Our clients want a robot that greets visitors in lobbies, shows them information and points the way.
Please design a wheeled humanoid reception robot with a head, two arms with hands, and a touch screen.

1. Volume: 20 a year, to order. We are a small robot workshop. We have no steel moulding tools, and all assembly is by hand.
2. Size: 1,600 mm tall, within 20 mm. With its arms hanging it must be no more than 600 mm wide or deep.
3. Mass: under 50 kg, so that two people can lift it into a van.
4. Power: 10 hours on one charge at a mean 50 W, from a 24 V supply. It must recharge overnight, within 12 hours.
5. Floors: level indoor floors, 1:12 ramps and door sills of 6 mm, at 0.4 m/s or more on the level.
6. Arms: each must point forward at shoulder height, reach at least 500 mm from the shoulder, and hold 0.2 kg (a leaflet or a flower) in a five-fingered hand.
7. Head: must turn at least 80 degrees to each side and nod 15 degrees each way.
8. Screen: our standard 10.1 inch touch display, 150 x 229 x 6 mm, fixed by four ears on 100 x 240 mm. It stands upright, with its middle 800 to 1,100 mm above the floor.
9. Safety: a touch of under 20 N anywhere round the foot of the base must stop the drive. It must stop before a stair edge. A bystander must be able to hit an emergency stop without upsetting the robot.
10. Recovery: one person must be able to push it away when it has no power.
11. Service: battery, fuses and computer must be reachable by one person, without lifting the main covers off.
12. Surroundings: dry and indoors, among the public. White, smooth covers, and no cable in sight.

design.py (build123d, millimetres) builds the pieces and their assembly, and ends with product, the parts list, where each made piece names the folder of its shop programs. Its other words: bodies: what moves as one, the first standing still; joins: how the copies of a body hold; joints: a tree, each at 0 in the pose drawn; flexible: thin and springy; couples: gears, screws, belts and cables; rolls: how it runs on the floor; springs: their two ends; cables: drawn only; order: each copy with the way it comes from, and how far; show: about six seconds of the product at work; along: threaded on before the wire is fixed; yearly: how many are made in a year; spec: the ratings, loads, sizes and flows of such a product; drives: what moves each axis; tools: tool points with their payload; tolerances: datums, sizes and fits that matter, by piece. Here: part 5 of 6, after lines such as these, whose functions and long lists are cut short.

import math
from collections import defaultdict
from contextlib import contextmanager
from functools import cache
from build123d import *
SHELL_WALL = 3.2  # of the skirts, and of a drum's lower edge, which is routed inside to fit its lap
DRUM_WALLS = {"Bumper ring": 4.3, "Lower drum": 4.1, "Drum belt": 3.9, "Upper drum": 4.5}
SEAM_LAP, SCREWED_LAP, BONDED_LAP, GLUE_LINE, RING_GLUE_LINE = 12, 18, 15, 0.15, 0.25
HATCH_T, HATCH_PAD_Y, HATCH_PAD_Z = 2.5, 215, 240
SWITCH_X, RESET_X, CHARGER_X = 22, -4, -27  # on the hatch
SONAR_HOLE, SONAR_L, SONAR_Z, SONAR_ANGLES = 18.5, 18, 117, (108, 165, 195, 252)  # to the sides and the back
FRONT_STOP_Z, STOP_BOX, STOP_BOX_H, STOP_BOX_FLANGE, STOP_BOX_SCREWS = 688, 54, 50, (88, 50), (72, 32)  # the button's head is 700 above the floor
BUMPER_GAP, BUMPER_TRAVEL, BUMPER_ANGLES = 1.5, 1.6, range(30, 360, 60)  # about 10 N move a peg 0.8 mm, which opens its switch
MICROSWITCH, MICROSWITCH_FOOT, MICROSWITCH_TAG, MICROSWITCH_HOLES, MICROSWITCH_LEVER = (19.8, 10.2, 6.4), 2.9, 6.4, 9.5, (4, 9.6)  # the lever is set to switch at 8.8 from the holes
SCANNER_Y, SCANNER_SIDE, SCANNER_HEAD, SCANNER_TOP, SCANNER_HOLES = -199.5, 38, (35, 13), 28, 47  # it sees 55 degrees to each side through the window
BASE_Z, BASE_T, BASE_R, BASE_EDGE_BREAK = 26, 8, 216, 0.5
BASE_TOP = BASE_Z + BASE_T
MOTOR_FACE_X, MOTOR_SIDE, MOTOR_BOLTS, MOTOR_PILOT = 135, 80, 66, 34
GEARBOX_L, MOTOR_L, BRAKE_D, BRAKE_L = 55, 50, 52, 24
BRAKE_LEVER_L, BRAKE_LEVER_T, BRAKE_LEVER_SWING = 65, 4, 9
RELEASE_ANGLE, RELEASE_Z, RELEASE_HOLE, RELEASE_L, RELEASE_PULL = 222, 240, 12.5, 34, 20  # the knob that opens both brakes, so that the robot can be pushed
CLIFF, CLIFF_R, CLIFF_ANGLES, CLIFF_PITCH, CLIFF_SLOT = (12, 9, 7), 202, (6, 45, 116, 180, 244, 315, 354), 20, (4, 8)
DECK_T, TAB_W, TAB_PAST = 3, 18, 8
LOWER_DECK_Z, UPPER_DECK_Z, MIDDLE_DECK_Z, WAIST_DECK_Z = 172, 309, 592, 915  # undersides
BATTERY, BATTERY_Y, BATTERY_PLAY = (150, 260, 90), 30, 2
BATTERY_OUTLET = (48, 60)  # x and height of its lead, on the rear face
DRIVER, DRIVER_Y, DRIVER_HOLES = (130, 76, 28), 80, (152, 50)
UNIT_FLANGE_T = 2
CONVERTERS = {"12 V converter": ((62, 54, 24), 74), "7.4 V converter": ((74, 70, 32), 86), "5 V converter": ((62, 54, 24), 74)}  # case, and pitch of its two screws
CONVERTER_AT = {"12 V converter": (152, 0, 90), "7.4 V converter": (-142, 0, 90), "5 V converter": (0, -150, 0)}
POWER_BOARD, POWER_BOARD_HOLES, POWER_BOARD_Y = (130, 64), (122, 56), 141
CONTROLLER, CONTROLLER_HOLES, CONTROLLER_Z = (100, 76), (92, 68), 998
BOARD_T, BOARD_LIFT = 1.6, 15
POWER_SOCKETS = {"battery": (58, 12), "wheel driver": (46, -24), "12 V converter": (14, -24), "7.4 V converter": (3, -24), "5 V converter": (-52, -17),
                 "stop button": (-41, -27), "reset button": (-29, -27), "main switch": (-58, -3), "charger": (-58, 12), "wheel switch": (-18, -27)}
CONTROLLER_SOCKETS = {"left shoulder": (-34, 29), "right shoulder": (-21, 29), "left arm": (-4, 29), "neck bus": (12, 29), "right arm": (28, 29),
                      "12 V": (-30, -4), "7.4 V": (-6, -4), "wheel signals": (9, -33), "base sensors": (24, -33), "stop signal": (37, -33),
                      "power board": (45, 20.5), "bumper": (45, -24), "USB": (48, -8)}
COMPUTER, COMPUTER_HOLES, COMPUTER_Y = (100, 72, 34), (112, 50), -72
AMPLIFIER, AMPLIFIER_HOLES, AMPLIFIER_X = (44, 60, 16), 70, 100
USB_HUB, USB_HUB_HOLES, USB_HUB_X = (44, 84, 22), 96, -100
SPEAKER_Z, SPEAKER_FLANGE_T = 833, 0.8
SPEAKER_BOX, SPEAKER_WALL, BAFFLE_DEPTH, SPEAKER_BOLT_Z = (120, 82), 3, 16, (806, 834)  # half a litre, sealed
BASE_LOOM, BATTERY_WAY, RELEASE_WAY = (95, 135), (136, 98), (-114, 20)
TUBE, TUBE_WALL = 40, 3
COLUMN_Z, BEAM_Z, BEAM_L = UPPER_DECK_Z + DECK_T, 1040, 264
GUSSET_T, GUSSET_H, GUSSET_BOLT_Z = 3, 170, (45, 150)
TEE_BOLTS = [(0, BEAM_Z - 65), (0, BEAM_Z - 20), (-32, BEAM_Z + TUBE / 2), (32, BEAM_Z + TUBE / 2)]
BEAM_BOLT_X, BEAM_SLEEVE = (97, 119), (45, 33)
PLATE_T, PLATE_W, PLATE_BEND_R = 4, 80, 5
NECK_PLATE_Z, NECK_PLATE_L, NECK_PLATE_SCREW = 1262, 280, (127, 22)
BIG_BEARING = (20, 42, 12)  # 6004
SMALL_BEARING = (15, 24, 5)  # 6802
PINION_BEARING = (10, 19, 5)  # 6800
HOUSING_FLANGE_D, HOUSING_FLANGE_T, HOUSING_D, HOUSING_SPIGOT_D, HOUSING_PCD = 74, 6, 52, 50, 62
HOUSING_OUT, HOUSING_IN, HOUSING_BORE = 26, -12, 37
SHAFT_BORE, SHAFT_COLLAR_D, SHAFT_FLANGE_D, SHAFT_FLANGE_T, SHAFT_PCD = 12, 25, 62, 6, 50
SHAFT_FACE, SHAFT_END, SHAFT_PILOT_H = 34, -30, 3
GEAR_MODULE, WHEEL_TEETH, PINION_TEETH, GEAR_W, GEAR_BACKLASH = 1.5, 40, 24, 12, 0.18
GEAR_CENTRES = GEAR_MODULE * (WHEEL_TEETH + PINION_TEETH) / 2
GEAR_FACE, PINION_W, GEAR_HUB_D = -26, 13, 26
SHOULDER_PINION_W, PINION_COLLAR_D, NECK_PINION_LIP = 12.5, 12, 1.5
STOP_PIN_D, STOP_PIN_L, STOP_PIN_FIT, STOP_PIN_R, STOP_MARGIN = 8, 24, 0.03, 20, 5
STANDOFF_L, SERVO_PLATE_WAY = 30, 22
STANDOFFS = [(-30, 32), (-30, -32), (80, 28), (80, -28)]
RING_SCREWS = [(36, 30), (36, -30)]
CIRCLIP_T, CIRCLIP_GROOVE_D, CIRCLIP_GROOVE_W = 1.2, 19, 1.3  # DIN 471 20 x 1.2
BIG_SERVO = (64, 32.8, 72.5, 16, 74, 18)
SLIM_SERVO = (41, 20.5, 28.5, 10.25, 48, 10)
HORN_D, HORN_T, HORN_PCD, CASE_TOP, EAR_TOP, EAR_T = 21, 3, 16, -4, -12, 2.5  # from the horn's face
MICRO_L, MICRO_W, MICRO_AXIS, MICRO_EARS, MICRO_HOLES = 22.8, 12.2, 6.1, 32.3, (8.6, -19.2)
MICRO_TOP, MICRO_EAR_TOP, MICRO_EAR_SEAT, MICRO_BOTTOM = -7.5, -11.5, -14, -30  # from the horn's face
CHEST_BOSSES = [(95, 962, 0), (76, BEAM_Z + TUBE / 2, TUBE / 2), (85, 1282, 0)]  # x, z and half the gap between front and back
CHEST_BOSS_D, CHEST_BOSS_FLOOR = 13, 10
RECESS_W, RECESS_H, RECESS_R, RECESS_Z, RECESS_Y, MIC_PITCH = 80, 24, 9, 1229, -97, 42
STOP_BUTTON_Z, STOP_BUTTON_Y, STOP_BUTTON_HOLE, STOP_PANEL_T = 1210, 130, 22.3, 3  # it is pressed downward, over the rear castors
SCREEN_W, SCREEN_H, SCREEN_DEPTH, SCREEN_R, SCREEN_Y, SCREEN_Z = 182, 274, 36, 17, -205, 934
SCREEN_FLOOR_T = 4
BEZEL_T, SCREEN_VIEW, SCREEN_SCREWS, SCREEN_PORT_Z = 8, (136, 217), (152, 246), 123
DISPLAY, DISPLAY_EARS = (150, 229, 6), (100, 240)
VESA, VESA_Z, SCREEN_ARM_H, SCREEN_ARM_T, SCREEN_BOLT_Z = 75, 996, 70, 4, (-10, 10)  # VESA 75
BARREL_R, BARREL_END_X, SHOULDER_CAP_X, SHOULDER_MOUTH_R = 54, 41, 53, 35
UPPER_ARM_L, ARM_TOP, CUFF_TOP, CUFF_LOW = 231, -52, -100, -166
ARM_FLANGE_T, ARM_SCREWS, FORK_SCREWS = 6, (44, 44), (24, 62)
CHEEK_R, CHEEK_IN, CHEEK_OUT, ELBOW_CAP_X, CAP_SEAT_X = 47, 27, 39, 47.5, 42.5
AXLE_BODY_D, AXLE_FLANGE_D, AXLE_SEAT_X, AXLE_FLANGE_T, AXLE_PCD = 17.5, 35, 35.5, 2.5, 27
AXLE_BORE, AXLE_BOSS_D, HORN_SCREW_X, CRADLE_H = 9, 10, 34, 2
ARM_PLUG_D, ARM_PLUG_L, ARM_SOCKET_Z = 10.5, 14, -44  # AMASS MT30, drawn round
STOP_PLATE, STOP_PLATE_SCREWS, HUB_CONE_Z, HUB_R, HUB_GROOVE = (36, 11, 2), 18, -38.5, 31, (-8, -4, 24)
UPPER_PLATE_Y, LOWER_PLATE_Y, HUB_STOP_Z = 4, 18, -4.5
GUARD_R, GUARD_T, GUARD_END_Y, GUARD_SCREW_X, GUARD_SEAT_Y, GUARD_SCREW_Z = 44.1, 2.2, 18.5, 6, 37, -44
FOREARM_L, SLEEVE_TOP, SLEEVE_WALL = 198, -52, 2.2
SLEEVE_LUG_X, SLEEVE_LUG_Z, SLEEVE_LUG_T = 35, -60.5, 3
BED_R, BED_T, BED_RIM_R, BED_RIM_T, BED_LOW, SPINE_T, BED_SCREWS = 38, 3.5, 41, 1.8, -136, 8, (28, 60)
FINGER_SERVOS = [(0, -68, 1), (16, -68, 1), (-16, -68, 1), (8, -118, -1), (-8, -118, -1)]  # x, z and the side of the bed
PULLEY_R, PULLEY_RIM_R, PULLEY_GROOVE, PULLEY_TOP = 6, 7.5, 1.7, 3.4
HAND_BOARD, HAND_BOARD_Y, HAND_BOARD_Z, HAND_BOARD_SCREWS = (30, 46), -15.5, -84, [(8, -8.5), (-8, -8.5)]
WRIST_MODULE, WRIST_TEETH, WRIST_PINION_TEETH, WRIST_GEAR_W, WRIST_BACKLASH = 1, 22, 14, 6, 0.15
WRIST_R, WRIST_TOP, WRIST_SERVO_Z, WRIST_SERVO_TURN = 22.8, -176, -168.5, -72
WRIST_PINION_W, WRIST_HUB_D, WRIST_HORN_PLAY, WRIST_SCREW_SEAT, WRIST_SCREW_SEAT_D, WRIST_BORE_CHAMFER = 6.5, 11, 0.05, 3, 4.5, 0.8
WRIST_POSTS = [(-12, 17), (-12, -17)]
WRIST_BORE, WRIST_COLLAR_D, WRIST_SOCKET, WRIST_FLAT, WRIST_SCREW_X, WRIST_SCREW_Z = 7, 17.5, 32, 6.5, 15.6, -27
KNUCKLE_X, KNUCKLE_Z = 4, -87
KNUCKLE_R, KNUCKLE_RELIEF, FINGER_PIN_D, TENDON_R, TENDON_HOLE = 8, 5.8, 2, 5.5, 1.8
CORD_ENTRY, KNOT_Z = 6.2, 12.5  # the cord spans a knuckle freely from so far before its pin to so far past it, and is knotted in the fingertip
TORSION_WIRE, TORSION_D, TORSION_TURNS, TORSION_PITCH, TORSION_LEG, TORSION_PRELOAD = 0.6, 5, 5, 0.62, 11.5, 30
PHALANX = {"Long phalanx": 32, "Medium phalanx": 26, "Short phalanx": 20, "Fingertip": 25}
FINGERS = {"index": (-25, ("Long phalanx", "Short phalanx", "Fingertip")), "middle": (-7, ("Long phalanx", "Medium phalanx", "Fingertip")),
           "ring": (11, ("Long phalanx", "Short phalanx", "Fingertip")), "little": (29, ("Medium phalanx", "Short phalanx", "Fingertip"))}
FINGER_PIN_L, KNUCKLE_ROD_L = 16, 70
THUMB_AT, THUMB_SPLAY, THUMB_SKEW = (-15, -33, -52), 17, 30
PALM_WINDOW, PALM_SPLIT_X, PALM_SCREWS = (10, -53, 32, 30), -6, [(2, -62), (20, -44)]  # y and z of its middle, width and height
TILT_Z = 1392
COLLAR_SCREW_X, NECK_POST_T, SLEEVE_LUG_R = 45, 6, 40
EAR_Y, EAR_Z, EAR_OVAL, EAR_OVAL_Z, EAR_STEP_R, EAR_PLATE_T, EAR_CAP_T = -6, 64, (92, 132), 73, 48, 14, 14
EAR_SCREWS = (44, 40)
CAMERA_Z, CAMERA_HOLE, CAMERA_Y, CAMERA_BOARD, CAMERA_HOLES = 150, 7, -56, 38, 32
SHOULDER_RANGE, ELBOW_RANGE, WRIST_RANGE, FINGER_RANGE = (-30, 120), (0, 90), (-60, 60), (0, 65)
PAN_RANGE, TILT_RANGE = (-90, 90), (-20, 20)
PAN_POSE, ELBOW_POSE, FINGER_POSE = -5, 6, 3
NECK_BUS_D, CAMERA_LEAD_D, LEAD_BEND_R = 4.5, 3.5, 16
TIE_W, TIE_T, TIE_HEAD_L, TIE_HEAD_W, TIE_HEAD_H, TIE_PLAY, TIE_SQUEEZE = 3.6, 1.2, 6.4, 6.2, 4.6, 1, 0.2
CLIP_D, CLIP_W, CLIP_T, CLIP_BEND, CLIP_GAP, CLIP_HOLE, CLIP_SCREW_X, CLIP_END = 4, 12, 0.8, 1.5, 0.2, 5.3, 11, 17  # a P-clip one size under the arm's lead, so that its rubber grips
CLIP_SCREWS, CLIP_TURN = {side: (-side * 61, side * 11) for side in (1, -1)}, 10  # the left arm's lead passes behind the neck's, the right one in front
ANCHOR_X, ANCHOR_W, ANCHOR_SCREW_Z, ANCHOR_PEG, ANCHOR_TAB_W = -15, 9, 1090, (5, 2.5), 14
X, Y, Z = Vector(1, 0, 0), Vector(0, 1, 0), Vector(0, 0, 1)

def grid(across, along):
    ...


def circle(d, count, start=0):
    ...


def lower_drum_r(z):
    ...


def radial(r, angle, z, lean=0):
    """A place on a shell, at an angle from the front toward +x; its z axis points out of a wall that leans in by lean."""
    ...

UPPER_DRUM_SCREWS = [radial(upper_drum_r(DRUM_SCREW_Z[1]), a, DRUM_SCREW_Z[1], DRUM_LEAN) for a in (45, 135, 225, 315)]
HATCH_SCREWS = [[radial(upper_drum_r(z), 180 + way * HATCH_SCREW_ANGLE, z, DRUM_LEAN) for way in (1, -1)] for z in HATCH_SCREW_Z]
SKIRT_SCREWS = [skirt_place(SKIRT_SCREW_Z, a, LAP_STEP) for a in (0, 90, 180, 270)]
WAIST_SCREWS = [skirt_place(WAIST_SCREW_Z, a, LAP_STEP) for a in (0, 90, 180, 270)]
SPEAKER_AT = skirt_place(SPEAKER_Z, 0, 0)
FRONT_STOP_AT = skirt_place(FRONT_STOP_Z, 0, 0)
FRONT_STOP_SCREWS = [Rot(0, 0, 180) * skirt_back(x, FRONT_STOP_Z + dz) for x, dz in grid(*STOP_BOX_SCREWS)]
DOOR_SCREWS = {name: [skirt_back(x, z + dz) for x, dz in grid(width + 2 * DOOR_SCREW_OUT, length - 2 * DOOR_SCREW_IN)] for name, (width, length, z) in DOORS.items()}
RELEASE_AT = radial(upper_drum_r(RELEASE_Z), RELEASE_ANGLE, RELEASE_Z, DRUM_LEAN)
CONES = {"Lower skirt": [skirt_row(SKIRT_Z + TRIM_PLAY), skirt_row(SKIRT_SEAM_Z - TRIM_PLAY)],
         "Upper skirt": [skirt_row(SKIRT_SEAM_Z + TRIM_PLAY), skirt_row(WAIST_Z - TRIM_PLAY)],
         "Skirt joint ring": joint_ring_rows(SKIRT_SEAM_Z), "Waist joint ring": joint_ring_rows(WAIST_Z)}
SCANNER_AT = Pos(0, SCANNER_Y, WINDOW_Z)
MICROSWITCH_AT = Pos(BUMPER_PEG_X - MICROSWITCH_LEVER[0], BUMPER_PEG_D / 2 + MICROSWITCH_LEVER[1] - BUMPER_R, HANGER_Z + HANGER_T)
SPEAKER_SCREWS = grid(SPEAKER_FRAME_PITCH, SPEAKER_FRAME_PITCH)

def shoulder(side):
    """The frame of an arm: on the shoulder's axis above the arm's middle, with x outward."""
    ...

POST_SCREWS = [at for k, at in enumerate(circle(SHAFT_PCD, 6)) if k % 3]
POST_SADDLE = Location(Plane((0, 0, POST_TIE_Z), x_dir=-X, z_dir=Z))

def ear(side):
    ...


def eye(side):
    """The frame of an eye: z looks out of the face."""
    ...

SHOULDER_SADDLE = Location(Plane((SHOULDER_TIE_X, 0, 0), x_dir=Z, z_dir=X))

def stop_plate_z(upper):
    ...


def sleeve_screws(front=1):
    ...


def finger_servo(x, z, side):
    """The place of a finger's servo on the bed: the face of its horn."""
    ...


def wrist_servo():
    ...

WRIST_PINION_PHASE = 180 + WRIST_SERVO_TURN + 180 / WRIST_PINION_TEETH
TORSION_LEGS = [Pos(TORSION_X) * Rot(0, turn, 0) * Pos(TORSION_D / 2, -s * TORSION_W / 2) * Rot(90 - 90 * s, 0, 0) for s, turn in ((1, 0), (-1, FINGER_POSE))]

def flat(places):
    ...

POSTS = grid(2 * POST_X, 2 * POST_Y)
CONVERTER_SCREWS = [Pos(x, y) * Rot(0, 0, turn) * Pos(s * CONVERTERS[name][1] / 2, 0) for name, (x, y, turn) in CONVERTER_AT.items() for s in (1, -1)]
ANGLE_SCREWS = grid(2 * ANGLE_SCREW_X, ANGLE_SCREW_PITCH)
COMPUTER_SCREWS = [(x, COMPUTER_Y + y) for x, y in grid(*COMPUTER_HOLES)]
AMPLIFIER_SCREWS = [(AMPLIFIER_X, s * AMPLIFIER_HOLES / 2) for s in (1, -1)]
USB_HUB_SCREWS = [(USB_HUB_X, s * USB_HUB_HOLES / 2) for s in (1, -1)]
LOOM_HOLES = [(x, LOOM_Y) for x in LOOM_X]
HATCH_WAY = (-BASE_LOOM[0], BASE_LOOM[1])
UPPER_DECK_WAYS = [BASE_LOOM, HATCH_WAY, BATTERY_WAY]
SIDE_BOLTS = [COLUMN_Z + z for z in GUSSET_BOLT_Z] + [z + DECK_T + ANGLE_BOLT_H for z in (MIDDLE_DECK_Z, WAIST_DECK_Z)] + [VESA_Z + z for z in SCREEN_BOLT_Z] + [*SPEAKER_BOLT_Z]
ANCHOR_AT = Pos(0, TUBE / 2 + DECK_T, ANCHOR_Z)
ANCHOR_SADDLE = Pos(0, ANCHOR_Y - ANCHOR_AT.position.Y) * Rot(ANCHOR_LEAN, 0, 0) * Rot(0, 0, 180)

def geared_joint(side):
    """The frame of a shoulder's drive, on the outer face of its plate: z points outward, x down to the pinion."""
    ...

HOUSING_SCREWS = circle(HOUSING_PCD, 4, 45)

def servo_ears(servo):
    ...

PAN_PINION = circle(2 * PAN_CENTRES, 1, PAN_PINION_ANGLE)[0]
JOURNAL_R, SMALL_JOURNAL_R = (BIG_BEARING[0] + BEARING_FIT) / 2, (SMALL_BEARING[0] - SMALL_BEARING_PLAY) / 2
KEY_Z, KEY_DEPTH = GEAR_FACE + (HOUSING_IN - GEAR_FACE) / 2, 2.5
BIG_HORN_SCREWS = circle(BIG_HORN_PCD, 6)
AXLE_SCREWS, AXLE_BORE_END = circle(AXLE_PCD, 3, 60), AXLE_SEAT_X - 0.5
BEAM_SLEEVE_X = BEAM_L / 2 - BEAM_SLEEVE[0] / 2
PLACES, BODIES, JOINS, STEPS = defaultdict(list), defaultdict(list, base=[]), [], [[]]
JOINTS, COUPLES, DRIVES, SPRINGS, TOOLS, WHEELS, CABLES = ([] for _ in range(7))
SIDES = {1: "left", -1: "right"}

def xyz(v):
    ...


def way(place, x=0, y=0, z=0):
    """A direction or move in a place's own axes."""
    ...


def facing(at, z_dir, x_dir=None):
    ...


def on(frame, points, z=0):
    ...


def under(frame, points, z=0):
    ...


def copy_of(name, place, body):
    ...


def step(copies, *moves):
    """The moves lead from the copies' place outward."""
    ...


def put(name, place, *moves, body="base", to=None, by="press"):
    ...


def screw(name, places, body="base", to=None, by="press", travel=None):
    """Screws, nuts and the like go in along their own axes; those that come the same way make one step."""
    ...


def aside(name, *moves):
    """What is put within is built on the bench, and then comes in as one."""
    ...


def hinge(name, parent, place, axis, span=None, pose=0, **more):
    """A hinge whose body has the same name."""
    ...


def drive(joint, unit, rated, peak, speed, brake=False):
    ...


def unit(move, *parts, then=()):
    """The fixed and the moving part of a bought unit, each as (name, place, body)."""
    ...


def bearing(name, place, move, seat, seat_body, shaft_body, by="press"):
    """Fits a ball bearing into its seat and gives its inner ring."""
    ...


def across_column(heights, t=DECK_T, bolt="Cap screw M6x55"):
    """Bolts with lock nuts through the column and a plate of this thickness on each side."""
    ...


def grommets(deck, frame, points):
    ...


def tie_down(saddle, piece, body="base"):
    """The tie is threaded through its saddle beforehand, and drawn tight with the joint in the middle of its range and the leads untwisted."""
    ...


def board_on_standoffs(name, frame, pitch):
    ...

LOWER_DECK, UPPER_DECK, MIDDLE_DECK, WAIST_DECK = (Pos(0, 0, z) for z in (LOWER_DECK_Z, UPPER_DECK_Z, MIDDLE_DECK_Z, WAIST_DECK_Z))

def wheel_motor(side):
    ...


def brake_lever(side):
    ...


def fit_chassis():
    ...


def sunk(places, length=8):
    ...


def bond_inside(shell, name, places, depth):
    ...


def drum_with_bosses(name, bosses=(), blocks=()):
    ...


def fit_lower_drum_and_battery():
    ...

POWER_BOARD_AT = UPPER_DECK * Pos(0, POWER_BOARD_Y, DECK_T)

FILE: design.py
def fit_upper_deck():
    top = UPPER_DECK * Pos(0, 0, DECK_T)
    deck = put("Upper deck", UPPER_DECK, Z * 40)
    grommets(deck, UPPER_DECK, UPPER_DECK_WAYS)
    with aside("column", Z * 40):
        put("Column", top)
        for side in SIDES:
            put("Column gusset", top * Rot(0, 0, 90 - 90 * side), X * side * 30)
        across_column(SIDE_BOLTS[:1])
        for side in SIDES:
            put("Column stay", top * Rot(0, 0, 90 - 90 * side), X * side * 40)
        across_column(SIDE_BOLTS[1:2], 2 * GUSSET_T, "Cap screw M6x65")
    screw("Button screw M6x20", on(top, POSTS, 2 * GUSSET_T))
    for name, (x, y, turn) in CONVERTER_AT.items():
        put(name, top * Pos(x, y) * Rot(0, 0, turn), Z * 40)
    screw("Button screw M3x5", on(top, flat(CONVERTER_SCREWS), UNIT_FLANGE_T))
    board_on_standoffs("Power board", POWER_BOARD_AT, POWER_BOARD_HOLES)
    with aside("upper drum", Z * 850):
        drum_with_bosses("Upper drum", HATCH_SCREWS[1], UPPER_DRUM_SCREWS)
    sunk(UPPER_DRUM_SCREWS, 12)
    release = unit(way(RELEASE_AT, z=40), ("Release housing", RELEASE_AT, "base"), ("Release knob", RELEASE_AT, "brake release"))
    nut_at = RELEASE_AT * Pos(0, 0, -DRUM_WALLS["Upper drum"] - GLUE_LINE) * Rot(180, 0, 0)
    put("Release nut", nut_at, way(nut_at, z=RELEASE_L), Vector(35, 47, 0), X * 20, Y * 80)  # through the hatch's opening
    JOINTS.append({"name": "brake release", "type": "slide", "on": "base", "moves": "brake release", "at": xyz(RELEASE_AT.position), "axis": xyz(way(RELEASE_AT, z=1)),
                   "range": [0, RELEASE_PULL], "holds_by": release})
    with aside("hatch", Y * 50):
        hatch = put("Battery hatch", Pos())
        put("Main switch", facing((SWITCH_X, HATCH_PAD_Y, HATCH_PAD_Z), Y, X), Y * 35, to=hatch, by="snap")
        for name, x in (("Charging socket", CHARGER_X), ("Reset button", RESET_X)):
            port = facing((x, HATCH_PAD_Y, HATCH_PAD_Z), Y, X)
            put(name, port, Y * 25)
            screw(name + " nut", under(port, [(0, 0)], -HATCH_T), travel=25)
    screw("Tapping screw 2.9x13", [place * Pos(0, 0, HATCH_T) for row in HATCH_SCREWS for place in row])


def deck_on_column(name, frame):
    deck = put(name, frame)
    grommets(deck, frame, LOOM_HOLES)
    for turn in (0, 180):
        put("Deck angle", frame * Pos(0, 0, DECK_T) * Rot(0, 0, turn), Z * 40)
    screw("Button screw M3x6", on(frame, ANGLE_SCREWS, 2 * DECK_T))


SPEAKER_SEAT = SPEAKER_AT * Pos(0, 0, -BAFFLE_DEPTH)
FRONT_STOP_BUTTON = FRONT_STOP_AT * Pos(0, 0, STOP_BOX_H)


def fit_skirts():
    top = MIDDLE_DECK * Pos(0, 0, DECK_T)
    with aside("middle deck", Z * 490):
        deck_on_column("Middle deck", MIDDLE_DECK)
        put("Computer", top * Pos(0, COMPUTER_Y), Z * 50)
        put("Amplifier", top * Pos(AMPLIFIER_X, 0), Z * 50)
        put("USB hub", top * Pos(USB_HUB_X, 0), Z * 50)
        screw("Button screw M3x5", on(top, COMPUTER_SCREWS + AMPLIFIER_SCREWS + USB_HUB_SCREWS, UNIT_FLANGE_T))
    across_column(SIDE_BOLTS[2:3])
    with aside("speaker", -Y * 50):
        box = put("Speaker box", Pos())
        parts = ("Speaker", "Speaker magnet", "Speaker cone", "Speaker terminals")
        unit(way(SPEAKER_SEAT, z=55), *((name, SPEAKER_SEAT * Rot(0, 0, 90), "base") for name in parts))  # its flange is bedded in sealant
        screw("Tapping screw 2.9x9.5", on(SPEAKER_SEAT, SPEAKER_SCREWS, SPEAKER_FLANGE_T))
        put("Speaker gasket", Pos(), way(SPEAKER_SEAT, z=20), to=box, by="glue")
    across_column(SPEAKER_BOLT_Z, SPEAKER_WALL)
    with aside("waist deck", Z * 170):
        deck_on_column("Waist deck", WAIST_DECK)
    across_column(SIDE_BOLTS[3:4])
    for skirt, ring, screws_at in (("Lower skirt", "Skirt joint ring", SKIRT_SCREWS), ("Upper skirt", "Waist joint ring", WAIST_SCREWS)):
        with aside(skirt.lower(), Z * (BEAM_Z + 20 - CONES[skirt][0][0])):
            shell = put(skirt, Pos())
            put(ring, Pos(), -Z * 350, to=shell, by="glue")
            bond_inside(shell, "Hatch boss", DOOR_SCREWS[skirt] + (FRONT_STOP_SCREWS if skirt == "Upper skirt" else []), SHELL_WALL + 2 * GLUE_LINE)
        sunk(screws_at)
        put(f"{skirt} door", Pos(), Y * 40)
        screw("Tapping screw 2.9x13", [place * Pos(0, 0, HATCH_T) for place in DOOR_SCREWS[skirt]])
    put("Waist band", Pos(), Z * 160)
    button, inward = FRONT_STOP_BUTTON, way(FRONT_STOP_BUTTON, z=-1)
    with aside("front stop", inward * -60):
        put("Stop box", Pos())
        unit(inward * -30, ("Stop button", button, "base"), ("Stop button head", button, "front stop button"))
        put("Stop button nut", under(button, [(0, 0)], -STOP_PANEL_T)[0], inward * 60)
        put("Stop button contacts", button, inward * 60)
    screw("Tapping screw 2.9x13", [place * Pos(0, 0, HATCH_T) for place in FRONT_STOP_SCREWS])
    JOINTS.append({"name": "front stop button", "type": "slide", "on": "base", "moves": "front stop button", "at": xyz(button.position), "axis": xyz(inward), "range": [0, 5]})


# ---- Shoulder frame

NECK = Pos(0, 0, NECK_PLATE_Z + PLATE_T)
CONTROLLER_AT = facing((0, TUBE / 2 + DECK_T, CONTROLLER_Z), Y, -X)
GEAR_RATIO = WHEEL_TEETH / PINION_TEETH
LEAD_CLIPS = {side: NECK * Pos(*at, -STANDOFF_L - 2 * PLATE_T) * Rot(180, 0, 90 * side + CLIP_TURN) * Pos(-CLIP_SCREW_X, 0) for side, at in CLIP_SCREWS.items()}


def fit_geared_joint(joint, frame, sense, span, pose, servo, servo_plate_name, ear_screw, pinion_xy=(GEAR_CENTRES, 0)):
    """A bearing housing, a hollow shaft, two gears and a servo on a plate; sense tells which way about z counts."""
    out, pinion_body = way(frame, z=1), joint + " pinion"
    shaft_at, servo_at = frame * Rot(0, 0, pose), frame * Pos(*pinion_xy, GEAR_FACE)
    pinion_at, back = servo_at * Rot(0, 0, 180 / PINION_TEETH - pose * GEAR_RATIO), -PLATE_T - STANDOFF_L
    for place in on(frame, STANDOFFS, back):
        put("Joint stand-off", place, -out * 10)
        screw("Button screw M4x10", [place * Pos(0, 0, -back)])
    housing = put("Bearing housing", frame, out * 30)
    screw("Cap screw M4x10", on(frame, HOUSING_SCREWS, HOUSING_FLANGE_T))
    with aside(joint + " shaft", out * 70):  # each bearing is pressed onto the shaft by its inner ring
        shaft = put("Joint shaft", shaft_at, body=joint)
        rings = [bearing("Bearing 6004", frame * Pos(0, 0, HOUSING_OUT - BIG_BEARING[2]), -out * 60, housing, "base", joint, "glue")]
    rings.append(bearing("Bearing 6004", frame * Pos(0, 0, HOUSING_IN), -out * 35, housing, "base", joint, "glue"))
    JOINS.extend([ring, shaft, "press"] for ring in rings)
    put("Joint key", shaft_at * Pos(JOURNAL_R - KEY_DEPTH, 0, KEY_Z), way(shaft_at, x=10), body=joint)
    with aside(joint + " gear", -out * 40):
        gear = put("Joint gear", shaft_at, body=joint)
        put("Stop pin", shaft_at * Pos(-STOP_PIN_R, 0, GEAR_FACE + GEAR_W - STOP_PIN_L), -out * 20, body=joint, to=gear)
    put("Circlip", shaft_at * Pos(0, 0, GEAR_FACE - CIRCLIP_T), -out * 15, body=joint, to=shaft, by="snap")
    with aside(joint + " servo", -out * 40):
        servo_plate_copy = put(servo_plate_name, frame * Pos(0, 0, back - PLATE_T / 2) * Rot(0 if sense > 0 else 180, 0, 0))
        screw("Joint grommet", [frame * Pos(0, 0, back - PLATE_T)], to=servo_plate_copy, by="snap", travel=10)
        case_at = servo_at * Rot(0, 0, 180)
        motor = unit(-out * 30, (servo, case_at, "base"), (servo + " horn", pinion_at, pinion_body))
        screw(ear_screw, under(case_at, servo_ears(SERVOS[servo]), EAR_TOP - EAR_T))
        if servo == "Large servo":
            pinion = put("Joint pinion", pinion_at, out * 20, body=pinion_body)
            screw("Cap screw M4x16", on(pinion_at, BIG_HORN_SCREWS, SHOULDER_PINION_W), pinion_body)
        else:
            pinion = put("Neck pinion", pinion_at, out * 20, body=pinion_body)
            screw("Cap screw M3x16", on(pinion_at, circle(HORN_PCD, 4, 45), PINION_W), pinion_body)
    screw("Button screw M4x10", under(frame, STANDOFFS, back - PLATE_T))
    hinge(joint, "base", frame, out * sense, span, pose)
    hinge(pinion_body, "base", servo_at, out * sense)
    COUPLES.append({"follows": pinion_body, "drive": joint, "ratio": -GEAR_RATIO, "between": [pinion, gear]})
    return motor


SERVOS = {"Large servo": BIG_SERVO, "Slim servo": SLIM_SERVO}


def fit_shoulder_frame():
    with aside("shoulder frame", Z * 40):
        put("Shoulder beam", Pos(0, 0, BEAM_Z + TUBE / 2))
        for side in SIDES:
            joint, foot = f"{SIDES[side]} shoulder", Pos(0, 0, BEAM_Z + TUBE) * Rot(0, 0, 90 - 90 * side)
            bolts = [(x, 0) for x in BEAM_BOLT_X]
            with aside(joint + " drive", Z * 30):
                plate = put("Shoulder plate", foot)
                screw("Clinch nut", on(foot, bolts, PLATE_T), to=plate, travel=8)
                # The pinion's bearing is pressed in flush while the bare plate lies on the anvil; the pinion's greased stub slides into it later, with the servo
                seat = geared_joint(side) * Pos(GEAR_CENTRES, 0, -PINION_BEARING[2])
                bearing("Bearing 6800", seat, way(seat, z=-15), plate, "base", joint + " pinion")
                motor = fit_geared_joint(joint, geared_joint(side), -side, SHOULDER_RANGE, 0, "Large servo", "Shoulder servo plate", "Button screw M4x8")
                put("Shoulder ring", shoulder(side), way(shoulder(side), x=50))
                screw("Button screw M4x8", on(geared_joint(side), RING_SCREWS, 4))
            put("Beam sleeve", foot * Pos(BEAM_SLEEVE_X, 0, TUBE_WALL - TUBE), X * side * 50)
            screw("Cap screw M6x55", under(foot, bolts, -TUBE))
            drive(joint, motor, 9, 27, 60)
        with aside("neck drive", Z * 80):
            put("Neck plate", NECK)
            motor = fit_geared_joint("neck pan", NECK, 1, PAN_RANGE, PAN_POSE, "Slim servo", "Neck servo plate", "Button screw M3x6", PAN_PINION)
            for clip in LEAD_CLIPS.values():  # each closes on its arm's lead
                unit(-Z * 15, ("P-clip band", clip, "base"), ("P-clip liner", clip, "base"))
                screw("Button screw M5x12", [clip * Pos(CLIP_SCREW_X, 0, 2 * CLIP_T + CLIP_GAP)])
            put("Neck collar", NECK, Z * 60)
            screw("Button screw M4x8", on(NECK, [(s * COLLAR_SCREW_X, 0) for s in (1, -1)], 4))
        screw("Button screw M4x8", on(NECK, grid(*(2 * v for v in NECK_PLATE_SCREW))))
        drive("neck pan", motor, 2.3, 7, 60)
    put("Board plate", facing((0, TUBE / 2, BEAM_Z), Y, -X), Y * 30)
    heads = [facing((x, TUBE / 2 + DECK_T, z), Y) for x, z in TEE_BOLTS]
    screw("Cap screw M6x55", heads)
    put("Tee plate", facing((0, -TUBE / 2, BEAM_Z), -Y, X), -Y * 30)
    screw("Lock nut M6", [head * Pos(0, 0, -TUBE - 2 * DECK_T) * Rot(180, 0, 0) for head in heads], travel=12)
    anchor = put("Lead anchor", ANCHOR_AT, Y * 20)
    screw("Tapping screw 2.9x9.5", [facing((ANCHOR_X, TUBE / 2, ANCHOR_SCREW_Z), -Y)])
    tie_down(ANCHOR_AT * ANCHOR_SADDLE, anchor)
    board_on_standoffs("Controller board", CONTROLLER_AT, CONTROLLER_HOLES)
    for side in SIDES:
        put("Screen bracket", Pos(0, 0, VESA_Z) * Rot(0, 90 - 90 * side, 0), -Y * 60)
    across_column(SIDE_BOLTS[4:6], SCREEN_ARM_T, "Cap screw M6x60")


# ---- Chest and screen

STOP_BUTTON = facing((0, STOP_BUTTON_Y, STOP_BUTTON_Z), Z, Y)
SCREEN = Pos(0, SCREEN_Y, SCREEN_Z)


def fit_chest():
    fronts = []
    for side in SIDES:
        with aside(f"{SIDES[side]} chest front", -Y * 45, X * side * 50, -Y * 150):
            fronts.append(put(f"{SIDES[side].title()} chest front", Pos()))
            screw("Insert M4", [facing((side * x, -gap, z), Y) for x, z, gap in CHEST_BOSSES], to=fronts[-1], travel=10)
    with aside("chest back", Y * 140):
        put("Chest back", Pos())
        unit(Z * 30, ("Stop button", STOP_BUTTON, "base"), ("Stop button head", STOP_BUTTON, "stop button"))
        put("Stop button nut", under(STOP_BUTTON, [(0, 0)], -STOP_PANEL_T)[0], -Z * 15, -Y * 70)
        put("Stop button contacts", STOP_BUTTON, -Z * 8, -Y * 70)
    JOINTS.append({"name": "stop button", "type": "slide", "on": "base", "moves": "stop button", "at": xyz(STOP_BUTTON.position), "axis": xyz(-Z), "range": [0, 5]})
    for x, z, gap in CHEST_BOSSES:
        screw("Cap screw M4x55" if gap else "Cap screw M4x16", [facing((side * x, gap + CHEST_BOSS_FLOOR, z), Y) for side in SIDES], travel=130)
    with aside("microphones", -Y * 30):
        recess = Pos(0, RECESS_Y, RECESS_Z)
        insert = put("Sensor insert", recess)
        put("Microphone board", recess * Pos(0, 7), Y * 20)
        screw("Tapping screw 2.2x6.5", [recess * facing((x, 7 + BOARD_T, 0), Y) for x in (-8, 8)])
    JOINS.append([insert, fronts[0], "glue"])  # to one half only, so that the halves still part


def fit_screen():
    front = SCREEN * facing((0, 0, 0), -Y, X)
    put("Screen cover", SCREEN, -Y * 90)
    screw("Button screw M4x8", on(front * Pos(0, VESA_Z - SCREEN_Z), grid(VESA, VESA), SCREEN_FLOOR_T - SCREEN_DEPTH))
    put("Touch display", SCREEN * Pos(0, 2.3), -Y * 40)
    screw("Tapping screw 2.9x9.5", on(front, grid(*DISPLAY_EARS), -1.3 - DISPLAY[2]))
    with aside("bezel", -Y * 30):
        bezel = put("Screen bezel", SCREEN)
        put("Bezel camera", SCREEN * Pos(0, 2, SCREEN_PORT_Z), Y * 15, to=bezel, by="glue")
        put("Home button", SCREEN * Pos(0, 2, -SCREEN_PORT_Z), Y * 15, to=bezel, by="glue")
    screw("Tapping screw 2.9x13", on(front, grid(*SCREEN_SCREWS), -2.6))


# ---- Servo hinges: elbows and head

def fit_hub_servo(hub, hub_at, hub_body, fork_at, fork_body):
    """The slim servo and the idler's bearing go into a hub; the horn and the inner ring will turn with the fork."""
    out, horn = way(hub_at, x=1), facing((CHEEK_IN, 0, 0), X, Z)
    bearing("Bearing 6802", hub_at * facing((1 - CHEEK_IN, 0, 0), X), -out * 15, hub, hub_body, fork_body, "glue")
    motor = unit(out * 45, ("Slim servo", hub_at * horn, hub_body), ("Slim servo horn", fork_at * horn, fork_body))
    screw("Tapping screw 2.9x9.5", on(hub_at * horn, servo_ears(SLIM_SERVO), EAR_TOP), hub_body)
    return motor


def close_fork(fork_at, body):
    """Screws one cheek to the horn and slides the idler axle through the other, into its bearing."""
    screw("Cap screw M3x10", [fork_at * facing((HORN_SCREW_X, y, z), X) for y, z in circle(HORN_PCD, 4, 45)], body)
    axle_at = fork_at * facing((0, 0, 0), -X, Z)
    put("Idler axle", axle_at, way(axle_at, z=30), body=body)
    screw("Tapping screw 2.9x9.5", on(axle_at, AXLE_SCREWS, AXLE_SEAT_X + AXLE_FLANGE_T), body)


# ---- Arms

def arm_frames(side):
    """Shoulder, elbow, forearm and wrist."""
    elbow = shoulder(side) * Pos(0, 0, -UPPER_ARM_L)
    forearm = elbow * Rot(-side * ELBOW_POSE, 0, 0)
    return shoulder(side), elbow, forearm, forearm * Pos(0, 0, -FOREARM_L)


def digits(side):
    """For each digit, the body, piece name and place of each of its segments."""
    wrist, (x, y, z) = arm_frames(side)[3], THUMB_AT
    roots = {name: (Pos(KNUCKLE_X, side * y, KNUCKLE_Z), segments) for name, (y, segments) in FINGERS.items()}
    roots["thumb"] = (Pos(x, side * y, z) * Rot(-side * THUMB_SPLAY, 0, 0) * Rot(0, 0, -side * THUMB_SKEW), ("Long phalanx", "Fingertip"))
    for name, (root, segments) in roots.items():
        at, chain = wrist * root, []
        for k, segment in enumerate(segments):
            at = at * Rot(0, FINGER_POSE, 0)
            chain.append((f"{SIDES[side]} {name}" + ("" if k == 0 else " tip" if segment == "Fingertip" else " middle"), segment, at))
            at = at * Pos(0, 0, -PHALANX[segment])
        yield chain


def cord_span(bend):
    """The cord's free length over a knuckle that is bent so far."""
    return 2 * math.hypot(TENDON_R, CORD_ENTRY) * math.sin(math.atan2(CORD_ENTRY, TENDON_R) - math.radians(bend) / 2)


CORD_LEVER = (cord_span(0) - cord_span(FINGER_RANGE[1])) / math.radians(FINGER_RANGE[1])

def finger_pin(place, side, body, fork):
    put("Finger pin", place * facing((0, -FINGER_PIN_L / 2, 0), Y), way(place, y=-side * 20), body=body, to=fork)


def knuckle_spring(at, parent, body, move):
    """Its upper leg lies in the parent's slot; at is the place of the segment that it opens."""
    place = at * Rot(0, -FINGER_POSE, 0)
    spring = put("Knuckle spring", place, way(place, z=move), body=parent)
    SPRINGS.append({"copy": spring, **{end: [on_body, xyz((place * leg * Pos(0, 0, TORSION_LEG)).position)] for end, on_body, leg in zip(("from", "to"), (parent, body), TORSION_LEGS)}})


def fit_hand(side, motors):
    hand, wrist = f"{SIDES[side]} wrist", arm_frames(side)[3]
    with aside(f"{SIDES[side]} hand", way(wrist, z=-45)):
        palm = put(f"{SIDES[side].title()} palm", wrist, body=hand)
        for chain, (motor, pulley_at) in zip(digits(side), motors):
            root, parent, last = chain[0][0], hand, palm
            knuckle_spring(chain[0][2], hand, root, -20)
            with aside(root + " digit", way(chain[0][2], z=-25)):
                for k, (body, segment, at) in enumerate(chain):
                    if k:
                        knuckle_spring(at, parent, body, -20)
                    copy = put(segment, at, *([way(at, z=-25)] if k else []), body=body)
                    hinge(body, parent, at, way(at, y=1), FINGER_RANGE, FINGER_POSE)
                    if k:
                        finger_pin(at, side, parent, last)
                        COUPLES.append({"follows": body, "drive": root, "ratio": 1, "cable": True})  # one pull and like springs bend the knuckles alike, until the finger wraps what it holds
                    else:
                        COUPLES.append({"follows": root + " pulley", "drive": root, "ratio": round(len(chain) * CORD_LEVER / PULLEY_R, 2), "cable": True})
                    parent, last = body, copy
            hinge(root + " pulley", f"{SIDES[side]} elbow", pulley_at, way(pulley_at, z=1))
            drive(root, motor, 0.12, 0.36, 70)
        finger_pin(chain[0][2], side, hand, palm)
        put("Knuckle rod", wrist * facing((KNUCKLE_X, 2 * side, KNUCKLE_Z), Y), way(wrist, y=side * 80), body=hand, to=palm, by="glue")
    screw("Button screw M3x12", [wrist * facing((WRIST_SCREW_X, 0, WRIST_SCREW_Z), X)], hand, travel=22)
    put(f"{SIDES[side].title()} palm cover", wrist, way(wrist, x=-25), body=hand)
    screw("Tapping screw 2.2x9.5", [wrist * facing((PALM_SPLIT_X - 3, side * y, z), -X) for y, z in PALM_SCREWS], hand, travel=26)
    TOOLS.append({"on": palm, "at": xyz((wrist * Pos(-20, 0, KNUCKLE_Z)).position), "payload_kg": 0.2})


def fit_wrist(side):
    forearm, hand, frame = f"{SIDES[side]} elbow", f"{SIDES[side]} wrist", arm_frames(side)[2]
    up, servo_at, pinion_body = way(frame, z=1), frame * wrist_servo(), hand + " pinion"
    with aside(hand + " housing", -up * 30):
        housing = put("Wrist housing", frame, body=forearm)
        bearing("Bearing 6802", frame * Pos(0, 0, -FOREARM_L), -up * 15, housing, forearm, hand, "glue")
        put("Wrist spacer", frame * Pos(0, 0, SMALL_BEARING[2] - FOREARM_L), up * 62, body=hand)
        bearing("Bearing 6802", frame * Pos(0, 0, WRIST_TOP - SMALL_BEARING[2]), up * 50, housing, forearm, hand, "glue")
        shaft = put("Wrist shaft", frame, up * 100, body=hand)  # it slides in; its collar and the palm's keep it between the inner rings
        with aside(hand + " servo", way(frame * Rot(0, 0, WRIST_SERVO_TURN), y=30)):
            pinion_at = servo_at * Rot(0, 0, WRIST_PINION_PHASE)
            motor = [copy_of("Micro servo", servo_at, forearm), copy_of("Micro servo output", pinion_at, pinion_body)]
            step(motor)
            pinion = put("Wrist pinion", pinion_at, -up * 10, body=pinion_body)
            screw("Pan screw M2x8", [pinion_at * Pos(0, 0, WRIST_SCREW_SEAT)], pinion_body)
        screw("Tapping screw 2.2x9.5", under(servo_at, [(x, 0) for x in MICRO_HOLES], MICRO_EAR_SEAT), forearm)
    screw("Tapping screw 2.9x9.5", on(frame, WRIST_POSTS, BED_LOW + BED_T), forearm)
    hinge(hand, forearm, frame * Pos(0, 0, -FOREARM_L), up, WRIST_RANGE)
    hinge(pinion_body, forearm, servo_at, up)
    COUPLES.append({"follows": pinion_body, "drive": hand, "ratio": -WRIST_TEETH / WRIST_PINION_TEETH, "between": [pinion, shaft]})
    drive(hand, motor, 0.2, 0.6, 90)


def stop_plate(frame, side, upper, body):
    """On the front of the elbow, with its notch toward the axis."""
    place = frame * facing((0, -side * (UPPER_PLATE_Y if upper else LOWER_PLATE_Y), stop_plate_z(upper)), -Y * side, X * (-side if upper else side))
    put("Elbow stop", place, way(place, z=40), body=body)
    screw("Tapping screw 2.2x6.5", on(place, [(s * STOP_PLATE_SCREWS / 2, 0) for s in (1, -1)], STOP_PLATE[2]), body)


HAND_BOARD_AT = facing((0, HAND_BOARD_Y, HAND_BOARD_Z), -Y, X)


def fit_forearm(side):
    """Gives the elbow's servo."""
    upper, forearm = f"{SIDES[side]} shoulder", f"{SIDES[side]} elbow"
    _, elbow, frame, _ = arm_frames(side)
    up, motors = way(frame, z=1), []
    hub = put("Elbow hub", frame, body=forearm)
    motor = fit_hub_servo(hub, frame, forearm, elbow, upper)
    stop_plate(frame, side, False, forearm)
    with aside(f"{SIDES[side]} servo bed", -up * 30):
        put("Servo bed", frame, body=forearm)
        fit_wrist(side)
        for chain, seat in zip(digits(side), FINGER_SERVOS):
            at, body = frame * finger_servo(*seat), chain[0][0] + " pulley"
            servo = unit(way(at, z=30), ("Micro servo", at, forearm), ("Micro servo output", at, body))
            screw("Tapping screw 2.2x9.5", on(at, [(x, 0) for x in MICRO_HOLES], MICRO_EAR_TOP), forearm)
            put("Tendon pulley", at, way(at, z=15), body=body)
            motors.append((servo, at))
            screw("Pan screw M2x8", [at * Pos(0, 0, PULLEY_TOP)], body)
        put("Hand board", frame * HAND_BOARD_AT, way(frame, y=-30), body=forearm)
        screw("Tapping screw 2.2x6.5", on(frame * HAND_BOARD_AT, HAND_BOARD_SCREWS, BOARD_T), forearm)
    screw("Tapping screw 2.9x9.5", under(frame, grid(*BED_SCREWS), SLEEVE_TOP - BED_T), forearm)
    fit_hand(side, motors)
    for half, toward in (("front", side), ("back", -side)):  # the cords are strung before the halves close; each servo takes up its cord's stretch
        put(f"{SIDES[side].title()} forearm {half}", frame, way(frame, y=-60 * toward), body=forearm)
        screw("Tapping screw 2.2x9.5", [frame * place for place in sleeve_screws(toward)], forearm)
    screw("Tapping screw 2.2x9.5", [frame * facing((s * SLEEVE_LUG_X, side * SLEEVE_LUG_T, SLEEVE_LUG_Z), Y * side) for s in (1, -1)], forearm, travel=40)
    return motor


def fit_arm(side):
    upper, forearm = f"{SIDES[side]} shoulder", f"{SIDES[side]} elbow"
    frame, elbow, _, _ = arm_frames(side)
    up, out = way(frame, z=1), way(frame, x=1)
    with aside(f"{SIDES[side]} arm", out * 60):
        housing = put("Shoulder housing", frame, body=upper)
        tube = put("Upper arm", frame, -up * 20, body=upper)
        screw("Tapping screw 3.5x16", under(frame, grid(*ARM_SCREWS), ARM_TOP - ARM_FLANGE_T), upper)
        socket = put("Arm socket", frame * Pos(0, 0, ARM_SOCKET_Z), -up * 130, body=upper, to=tube, by="snap")
        put("Arm cuff", frame, -up * 80, body=upper)
        fork = put(f"{SIDES[side].title()} elbow fork", elbow, -up * 20, body=upper)
        screw("Tapping screw 3.5x19", under(frame, grid(*FORK_SCREWS), CUFF_LOW - 6), upper, travel=40)
        stop_plate(elbow, side, True, upper)
        with aside(f"{SIDES[side]} forearm", -up * 90):
            motor = fit_forearm(side)
        close_fork(elbow, upper)
        guard_at = arm_frames(side)[2] * Rot(0, 0, 90 - 90 * side)
        put("Elbow guard", guard_at, way(guard_at, y=50), body=forearm)
        screw("Tapping screw 2.2x9.5", [guard_at * facing((s * GUARD_SCREW_X, GUARD_SEAT_Y, GUARD_SCREW_Z), Y) for s in (1, -1)], forearm)
        screw("Insert M4", [elbow * facing((CAP_SEAT_X, 0, 0), X)], upper, fork, travel=10)
        for place in (elbow, elbow * Rot(0, 0, 180)):
            put("Elbow cap", place, way(place, x=20), body=upper)
            screw("Button screw M4x8", [place * facing((CAP_SEAT_X + 2, 0, 0), X)], upper)
    screw("Cap screw M4x10", on(geared_joint(side), circle(SHAFT_PCD, 6), SHAFT_FACE + 5), upper, travel=90)
    put("Arm plug", frame * Pos(0, 0, ARM_SOCKET_Z), up * 16, out * 60, body=upper, to=socket)
    tie_down(frame * SHOULDER_SADDLE, housing, upper)
    put("Shoulder cap", frame, out * 20, body=upper)
    screw("Tapping screw 3.5x16", [frame * facing((BARREL_END_X + 5, 0, 0), X)], upper)
    hinge(forearm, upper, elbow, -out * side, ELBOW_RANGE, ELBOW_POSE)
    drive(forearm, motor[::-1], 1.6, 4.7, 60)


# ---- Head

HEAD_AT = Pos(0, 0, TILT_Z) * Rot(0, 0, PAN_POSE)


def fit_head():
    neck, head = "neck pan", "head tilt"
    flange, ahead = NECK * Rot(0, 0, PAN_POSE) * Pos(0, 0, SHAFT_FACE), way(HEAD_AT, y=-1)
    with aside("neck post", Z * 40):
        post = put("Neck post", HEAD_AT, body=neck)
        motor = fit_hub_servo(post, HEAD_AT, neck, HEAD_AT, head)
    screw("Cap screw M4x12", on(flange, POST_SCREWS, NECK_POST_T), neck)
    tie_down(HEAD_AT * POST_SADDLE, post, neck)
    put("Neck sleeve", flange, Z * 120, body=neck)
    screw("Tapping screw 2.9x9.5", on(flange, circle(2 * SLEEVE_LUG_R, 4, 45), NECK_POST_T + 3), neck)
    put("Head frame", HEAD_AT, Z * 60, body=head)
    close_fork(HEAD_AT, head)
    with aside("face", ahead * 120):
        mask = put("Face mask", HEAD_AT, body=head)
        for side in SIDES:
            at = HEAD_AT * eye(side)
            with aside(f"{SIDES[side]} eye", way(at, z=-25), -ahead * 70):
                socket = put("Eye socket", at, body=head, to=mask, by="glue")
                ball = put("Eyeball", at, way(at, z=15), body=head, to=socket, by="glue")
                put("Iris", at, way(at, z=15), body=head, to=ball, by="glue")
        camera = HEAD_AT * Pos(0, CAMERA_Y, CAMERA_Z)
        put("Head camera", camera, -ahead * 90, body=head)
        screw("Tapping screw 2.2x6.5", on(camera * facing((0, BOARD_T, 0), Y, X), grid(CAMERA_HOLES, CAMERA_HOLES)), head)
    with aside("back of the head", -ahead * 120):
        skull = put("Skull", HEAD_AT, body=head)
        put("Nape", HEAD_AT, -Z * 20, body=head, to=skull, by="glue")
    for side in SIDES:
        at = HEAD_AT * ear(side)
        put("Ear plate", at, way(at, z=20), body=head)
        screw("Tapping screw 2.9x13", on(at, grid(*EAR_SCREWS), 3), head, travel=28)
        put("Ear cap", at * Pos(0, 0, EAR_PLATE_T), way(at, z=20), body=head)
        screw("Tapping screw 2.9x9.5", [at * Pos(0, 0, EAR_PLATE_T + 10)], head)
    hinge(head, neck, HEAD_AT, way(HEAD_AT, x=1), TILT_RANGE)
    drive(head, motor, 1.6, 4.7, 40)


fit_chassis()
fit_lower_drum_and_battery()
fit_upper_deck()
fit_skirts()
fit_shoulder_frame()
fit_chest()
fit_screen()
fit_arm(1)
fit_arm(-1)
fit_head()


# ======== Cables and cords
# Each cable is one jacket with all its cores. Its plugs, the ties of its fixed runs and the sleeve that it wears in a shaft or axle are left off
# The four leads through the neck and shoulder shafts are torsion-rated robot cable, fine-stranded and PTFE-taped in a PUR jacket, for +-360 degrees a metre and 5 million cycles:
#   3 x 0.75 mm2 to each arm, 3 x 0.5 mm2 to the tilt servo, and shielded USB 2.0 to the head camera. Nothing else is tied to them within their twist zones

def run(*points, body="base", frame=Pos()):
    return [(body, (frame * Pos(*point)).position) for point in points]


def cable(d, finish, *runs):
    """A cable through these runs of points; at each that has no heading of its own, it heads more along the shorter of the two spans."""
    stations, through = [station for part in runs for station in part], []
    spans = [b[1] - a[1] for a, b in zip(stations, stations[1:])]
    for k, (body, at, *own) in enumerate(stations):
        heading = own[0] if own else sum((span / span.dot(span) for span in spans[max(k - 1, 0):k + 1]), Vector())
        through.append([body, xyz(at), xyz(heading.normalized())])
    CABLES.append({"d": d, "finish": finish, "through": through})


def plug(name, rise=22):
    """From a socket of the power board or the controller board, straight out."""
    frame, at = (POWER_BOARD_AT, POWER_SOCKETS[name]) if name in POWER_SOCKETS else (CONTROLLER_AT, CONTROLLER_SOCKETS[name])
    return run((*at, BOARD_LIFT + BOARD_T), (*at, BOARD_LIFT + BOARD_T + rise), frame=frame)


def rising(hole, lane, *decks):
    """Up through the grommets of these decks, in one of five lanes or, as the sixth, in their middle."""
    dx, dy = [*circle(13, 5, 18), (0, 0)][lane]
    return run(*[(hole[0] + dx, hole[1] + dy, z + dz) for z in decks for dz in (-8, DECK_T + 8)])


def arch(start, end):
    """These two upright runs, and a half circle from the top of one to the top of the other."""
    a, b = start[-1][1], end[-1][1]
    half, z = Vector(b.X - a.X, b.Y - a.Y) / 2, max(a.Z, b.Z)
    return start + run(*(Vector(a.X, a.Y, z) + half * (1 - math.cos(t)) + Z * half.length * math.sin(t) for t in (math.pi * k / 4 for k in (1, 2, 3)))) + end[::-1]


def tied(place, y, end, toward, sweep, r=LEAD_BEND_R, body="base", width=TIE_W):
    """Through the tie or clip at the start (end -1) or the end (1) of a twist zone, and outside the zone round a bend toward this angle about its axis."""
    frame = place * Pos(0, y) * Rot(0, 0, toward)
    bend = [frame * Pos(r, 0, end * width / 2) * Rot(0, end * angle, 0) * Pos(-r, 0, 0) for angle in range(0, sweep + 1, 30)]
    return [(body, at.position, way(at, z=1)) for at in (frame * Pos(0, 0, -end * width / 2), *bend)][::end]


def from_unit(x, y, size):
    """Up from the top of a unit on the middle deck."""
    top = MIDDLE_DECK_Z + DECK_T + size[2]
    return run((x, y, top), (x, y, top + 15))


def from_computer(x, y=-50):
    return from_unit(x, y, COMPUTER)


def from_hub(port):
    return from_unit(USB_HUB_X + 10, 30 - 10 * port, USB_HUB)


def from_converter(name, u):
    x, y, turn = CONVERTER_AT[name]
    height = CONVERTERS[name][0][2]
    return run((u, 0, height), (u, 0, height + 18), frame=UPPER_DECK * Pos(x, y, DECK_T) * Rot(0, 0, turn))


POWER, SIGNAL, BUS, CORD, LINER = "red rubber", "grey rubber", "black rubber", "white nylon", "stainless steel"
LEFT_WAY, RIGHT_WAY, SAFETY_WAY = LOOM_HOLES
CHAIN_R, CHAIN_Z, LOOP_Z = 182, 166, 160  # the sensors' chain and the bumper's loop are tied under the lower deck where they pass a wheel
BATTERY_LEAD = Vector(BATTERY_OUTLET[0], BATTERY_Y + BATTERY[1] / 2 + 7, LOWER_DECK_Z + DECK_T + BATTERY_OUTLET[1])


def polar(*rows):
    return run(*(radial(*row).position for row in rows))


def from_sensor(angle, toward):
    """From the cliff or ultrasonic sensor at this angle, on its way to the next one."""
    if angle in SONAR_ANGLES:
        tail = lower_drum_r(SONAR_Z) - SONAR_L
        rows = (tail, 1, SONAR_Z), (tail - 8, 1.2, SONAR_Z), (CHAIN_R + 3, 4, SONAR_Z)
    else:
        rows = (CLIFF_R, 0.7, BASE_TOP + CLIFF[2]), (CLIFF_R, 0.7, 100)
    return polar(*((r, angle + toward * turn, z) for r, turn, z in rows))


def lay_sensor_chain():
    """One RS-485 lead, with a core for the cliff alarm, goes from the controller board round all eleven sensors, and on to the battery's gauge."""
    angles = sorted((*CLIFF_ANGLES, *SONAR_ANGLES), key=lambda a: (a - SONAR_ANGLES[1]) % 360)
    cable(3, SIGNAL, from_sensor(angles[0], -1), run((80, 152, 128)), rising(BASE_LOOM, 2, LOWER_DECK_Z, UPPER_DECK_Z), run((100, 112, 430), (60, 60, 530)),
          rising(LEFT_WAY, 4, MIDDLE_DECK_Z, WAIST_DECK_Z), run((14, 60, 944), (-12, 74, 956)), plug("base sensors", 16)[::-1])
    for a, b in zip(angles, angles[1:]):
        gap, out, back = (b - a) % 360, from_sensor(a, 1), from_sensor(b, -1)
        if {a, b} & {CLIFF_ANGLES[0], CLIFF_ANGLES[-1]}:  # along the plate's rim, below the scanner's view
            face, z = CLIFF_R + CLIFF[1] / 2, BASE_TOP + CLIFF[2]
            cable(3, SIGNAL, polar((face, a + 1, z - 2), *((BASE_R - 4, a + turn, z + 1) for turn in range(6, gap - 5, 9)), (face, b - 1, z - 2)))
        elif gap > 30:
            cable(3, SIGNAL, out, polar(*((CHAIN_R, a + gap * u, CHAIN_Z) for u in (0.25, 0.5, 0.75))), back[::-1])
        elif a in SONAR_ANGLES:
            cable(3, SIGNAL, out, polar((CHAIN_R + 8, b, 90)), back[:1])
        else:
            cable(3, SIGNAL, out[:1], polar((CHAIN_R + 8, a, 90)), back[::-1])
    cable(3, SIGNAL, from_sensor(angles[-1], 1), run((150, 108, 128), (112, 122, 142)), rising(BASE_LOOM, 4, LOWER_DECK_Z), run((92, 148, 208), BATTERY_LEAD + (20, 0, -9), BATTERY_LEAD - Z * 6))


def lay_bumper_loop():
    """The six switches, closed at rest, lie in series on one core of a twin lead; the other core returns from the last."""
    tag = lambda angle, toward: run(*((8 * toward, MICROSWITCH_FOOT + MICROSWITCH_TAG + out, MICROSWITCH[2] / 2) for out in (0, 6)), frame=Rot(0, 0, angle) * MICROSWITCH_AT)
    angles = [a + 120 for a in BUMPER_ANGLES]
    cable(2.5, SIGNAL, tag(angles[0], -1), run((96, 140, 132)), rising(BASE_LOOM, 5, LOWER_DECK_Z, UPPER_DECK_Z), run((76, 110, 440), (-36, 66, 540)), rising(SAFETY_WAY, 0, MIDDLE_DECK_Z, WAIST_DECK_Z),
          run((-48, 66, 952)), plug("bumper", 16)[::-1])
    for a, b in zip(angles, angles[1:]):
        cable(2.5, SIGNAL, tag(a, 1), polar(*((CHAIN_R, a + turn, LOOP_Z) for turn in (12, 30, 48))), tag(b, -1)[::-1])


def lay_base_cables():
    driver_z = LOWER_DECK_Z - DRIVER[2] / 2
    cable(9, POWER, run(BATTERY_LEAD, BATTERY_LEAD + X * 20, (108, 153, 243), (133, 110, 272)), arch(rising(BATTERY_WAY, 5, UPPER_DECK_Z), plug("battery")))
    for name, d, lane, points in (("main switch", 5, 4, ((-66, 152, 286), (-6, 164, 280), (17, 170, 256), (SWITCH_X, 190, HATCH_PAD_Z + 3.5))),
                                  ("charger", 5, 1, ((-84, 158, 276), (-50, 170, 252), (-31, 181, 242), (CHARGER_X, 196.5, HATCH_PAD_Z))),
                                  ("reset button", 5, 0, ((-70, 150, 277), (-30, 168, 262), (-8, 182, 245), (RESET_X, 196.5, HATCH_PAD_Z)))):
        cable(d, POWER, arch(plug(name), rising(HATCH_WAY, lane, UPPER_DECK_Z)), run(*points))
    cable(7, POWER, arch(plug("wheel driver"), rising(BASE_LOOM, 3, LOWER_DECK_Z, UPPER_DECK_Z)), run((100, 124, 136), (122, 104, 126), (124, 86, 140), (98, 82, 155), (DRIVER[0] / 2, 82, driver_z)))
    for side in SIDES:
        cable(6, BUS, run((side * 30, DRIVER_Y - DRIVER[1] / 2, driver_z), (side * 31, 32, driver_z - 1), (side * 38, 16, 108)),
              run(*((0, -side * (MOTOR_SIDE / 2 - 2 + out), 12 - GEARBOX_L - MOTOR_L) for out in (10, 0)), frame=wheel_motor(side)))
    # The release's wire pulls one brake's lever, and its sheath pushes the other's
    at_lever = lambda side, *offsets: run(*((BRAKE_LEVER_L, 0, z) for z in offsets), body=f"{SIDES[side]} brake lever", frame=brake_lever(side))
    sheath = (run((0, 0, -RELEASE_L), (0, 0, -RELEASE_L - 5), frame=RELEASE_AT) + run((-118, 92, 236), (-116, 44, 222), *((*RELEASE_WAY, LOWER_DECK_Z + dz) for dz in (DECK_T + 6, -6)), (-110, -16, 132), (-80, -56, 136))
              + at_lever(-1, 20, BRAKE_LEVER_T / 2))
    cable(4, BUS, sheath)
    cable(1.2, LINER, run((0, 0, 4 - RELEASE_L), body="brake release", frame=RELEASE_AT), sheath, at_lever(1, BRAKE_LEVER_T / 2))
    cable(6, POWER, plug("12 V converter"), run((45, 108, 388), (125, 50, 385)), from_converter("12 V converter", 18)[::-1])
    cable(6, POWER, plug("7.4 V converter"), run((-28, 102, 396), (-118, 48, 396)), from_converter("7.4 V converter", 18)[::-1])
    cable(5, POWER, plug("5 V converter"), run((-70, 106, 378), (-98, 20, 380), (-92, -70, 388), (-42, -136, 378)), from_converter("5 V converter", -18)[::-1])
    cable(5, POWER, from_converter("5 V converter", 18), run((0, -90, 470), (-45, -10, 530)), rising(RIGHT_WAY, 2, MIDDLE_DECK_Z), run((-44, 22, 655), (-44, -28, 665)), from_computer(-42)[::-1])
    cable(3, SIGNAL, run(*((0, SCANNER_SIDE / 2 + out, SCANNER_TOP - 5) for out in (0, 8)), frame=SCANNER_AT), run((0, -130, 125), (0, -60, 158), (8, 40, 128), (80, 132, 130)),
          rising(BASE_LOOM, 1, LOWER_DECK_Z, UPPER_DECK_Z), run((80, 120, 420), (0, 66, 540)), arch(rising(RIGHT_WAY, 1, MIDDLE_DECK_Z), from_hub(0)))
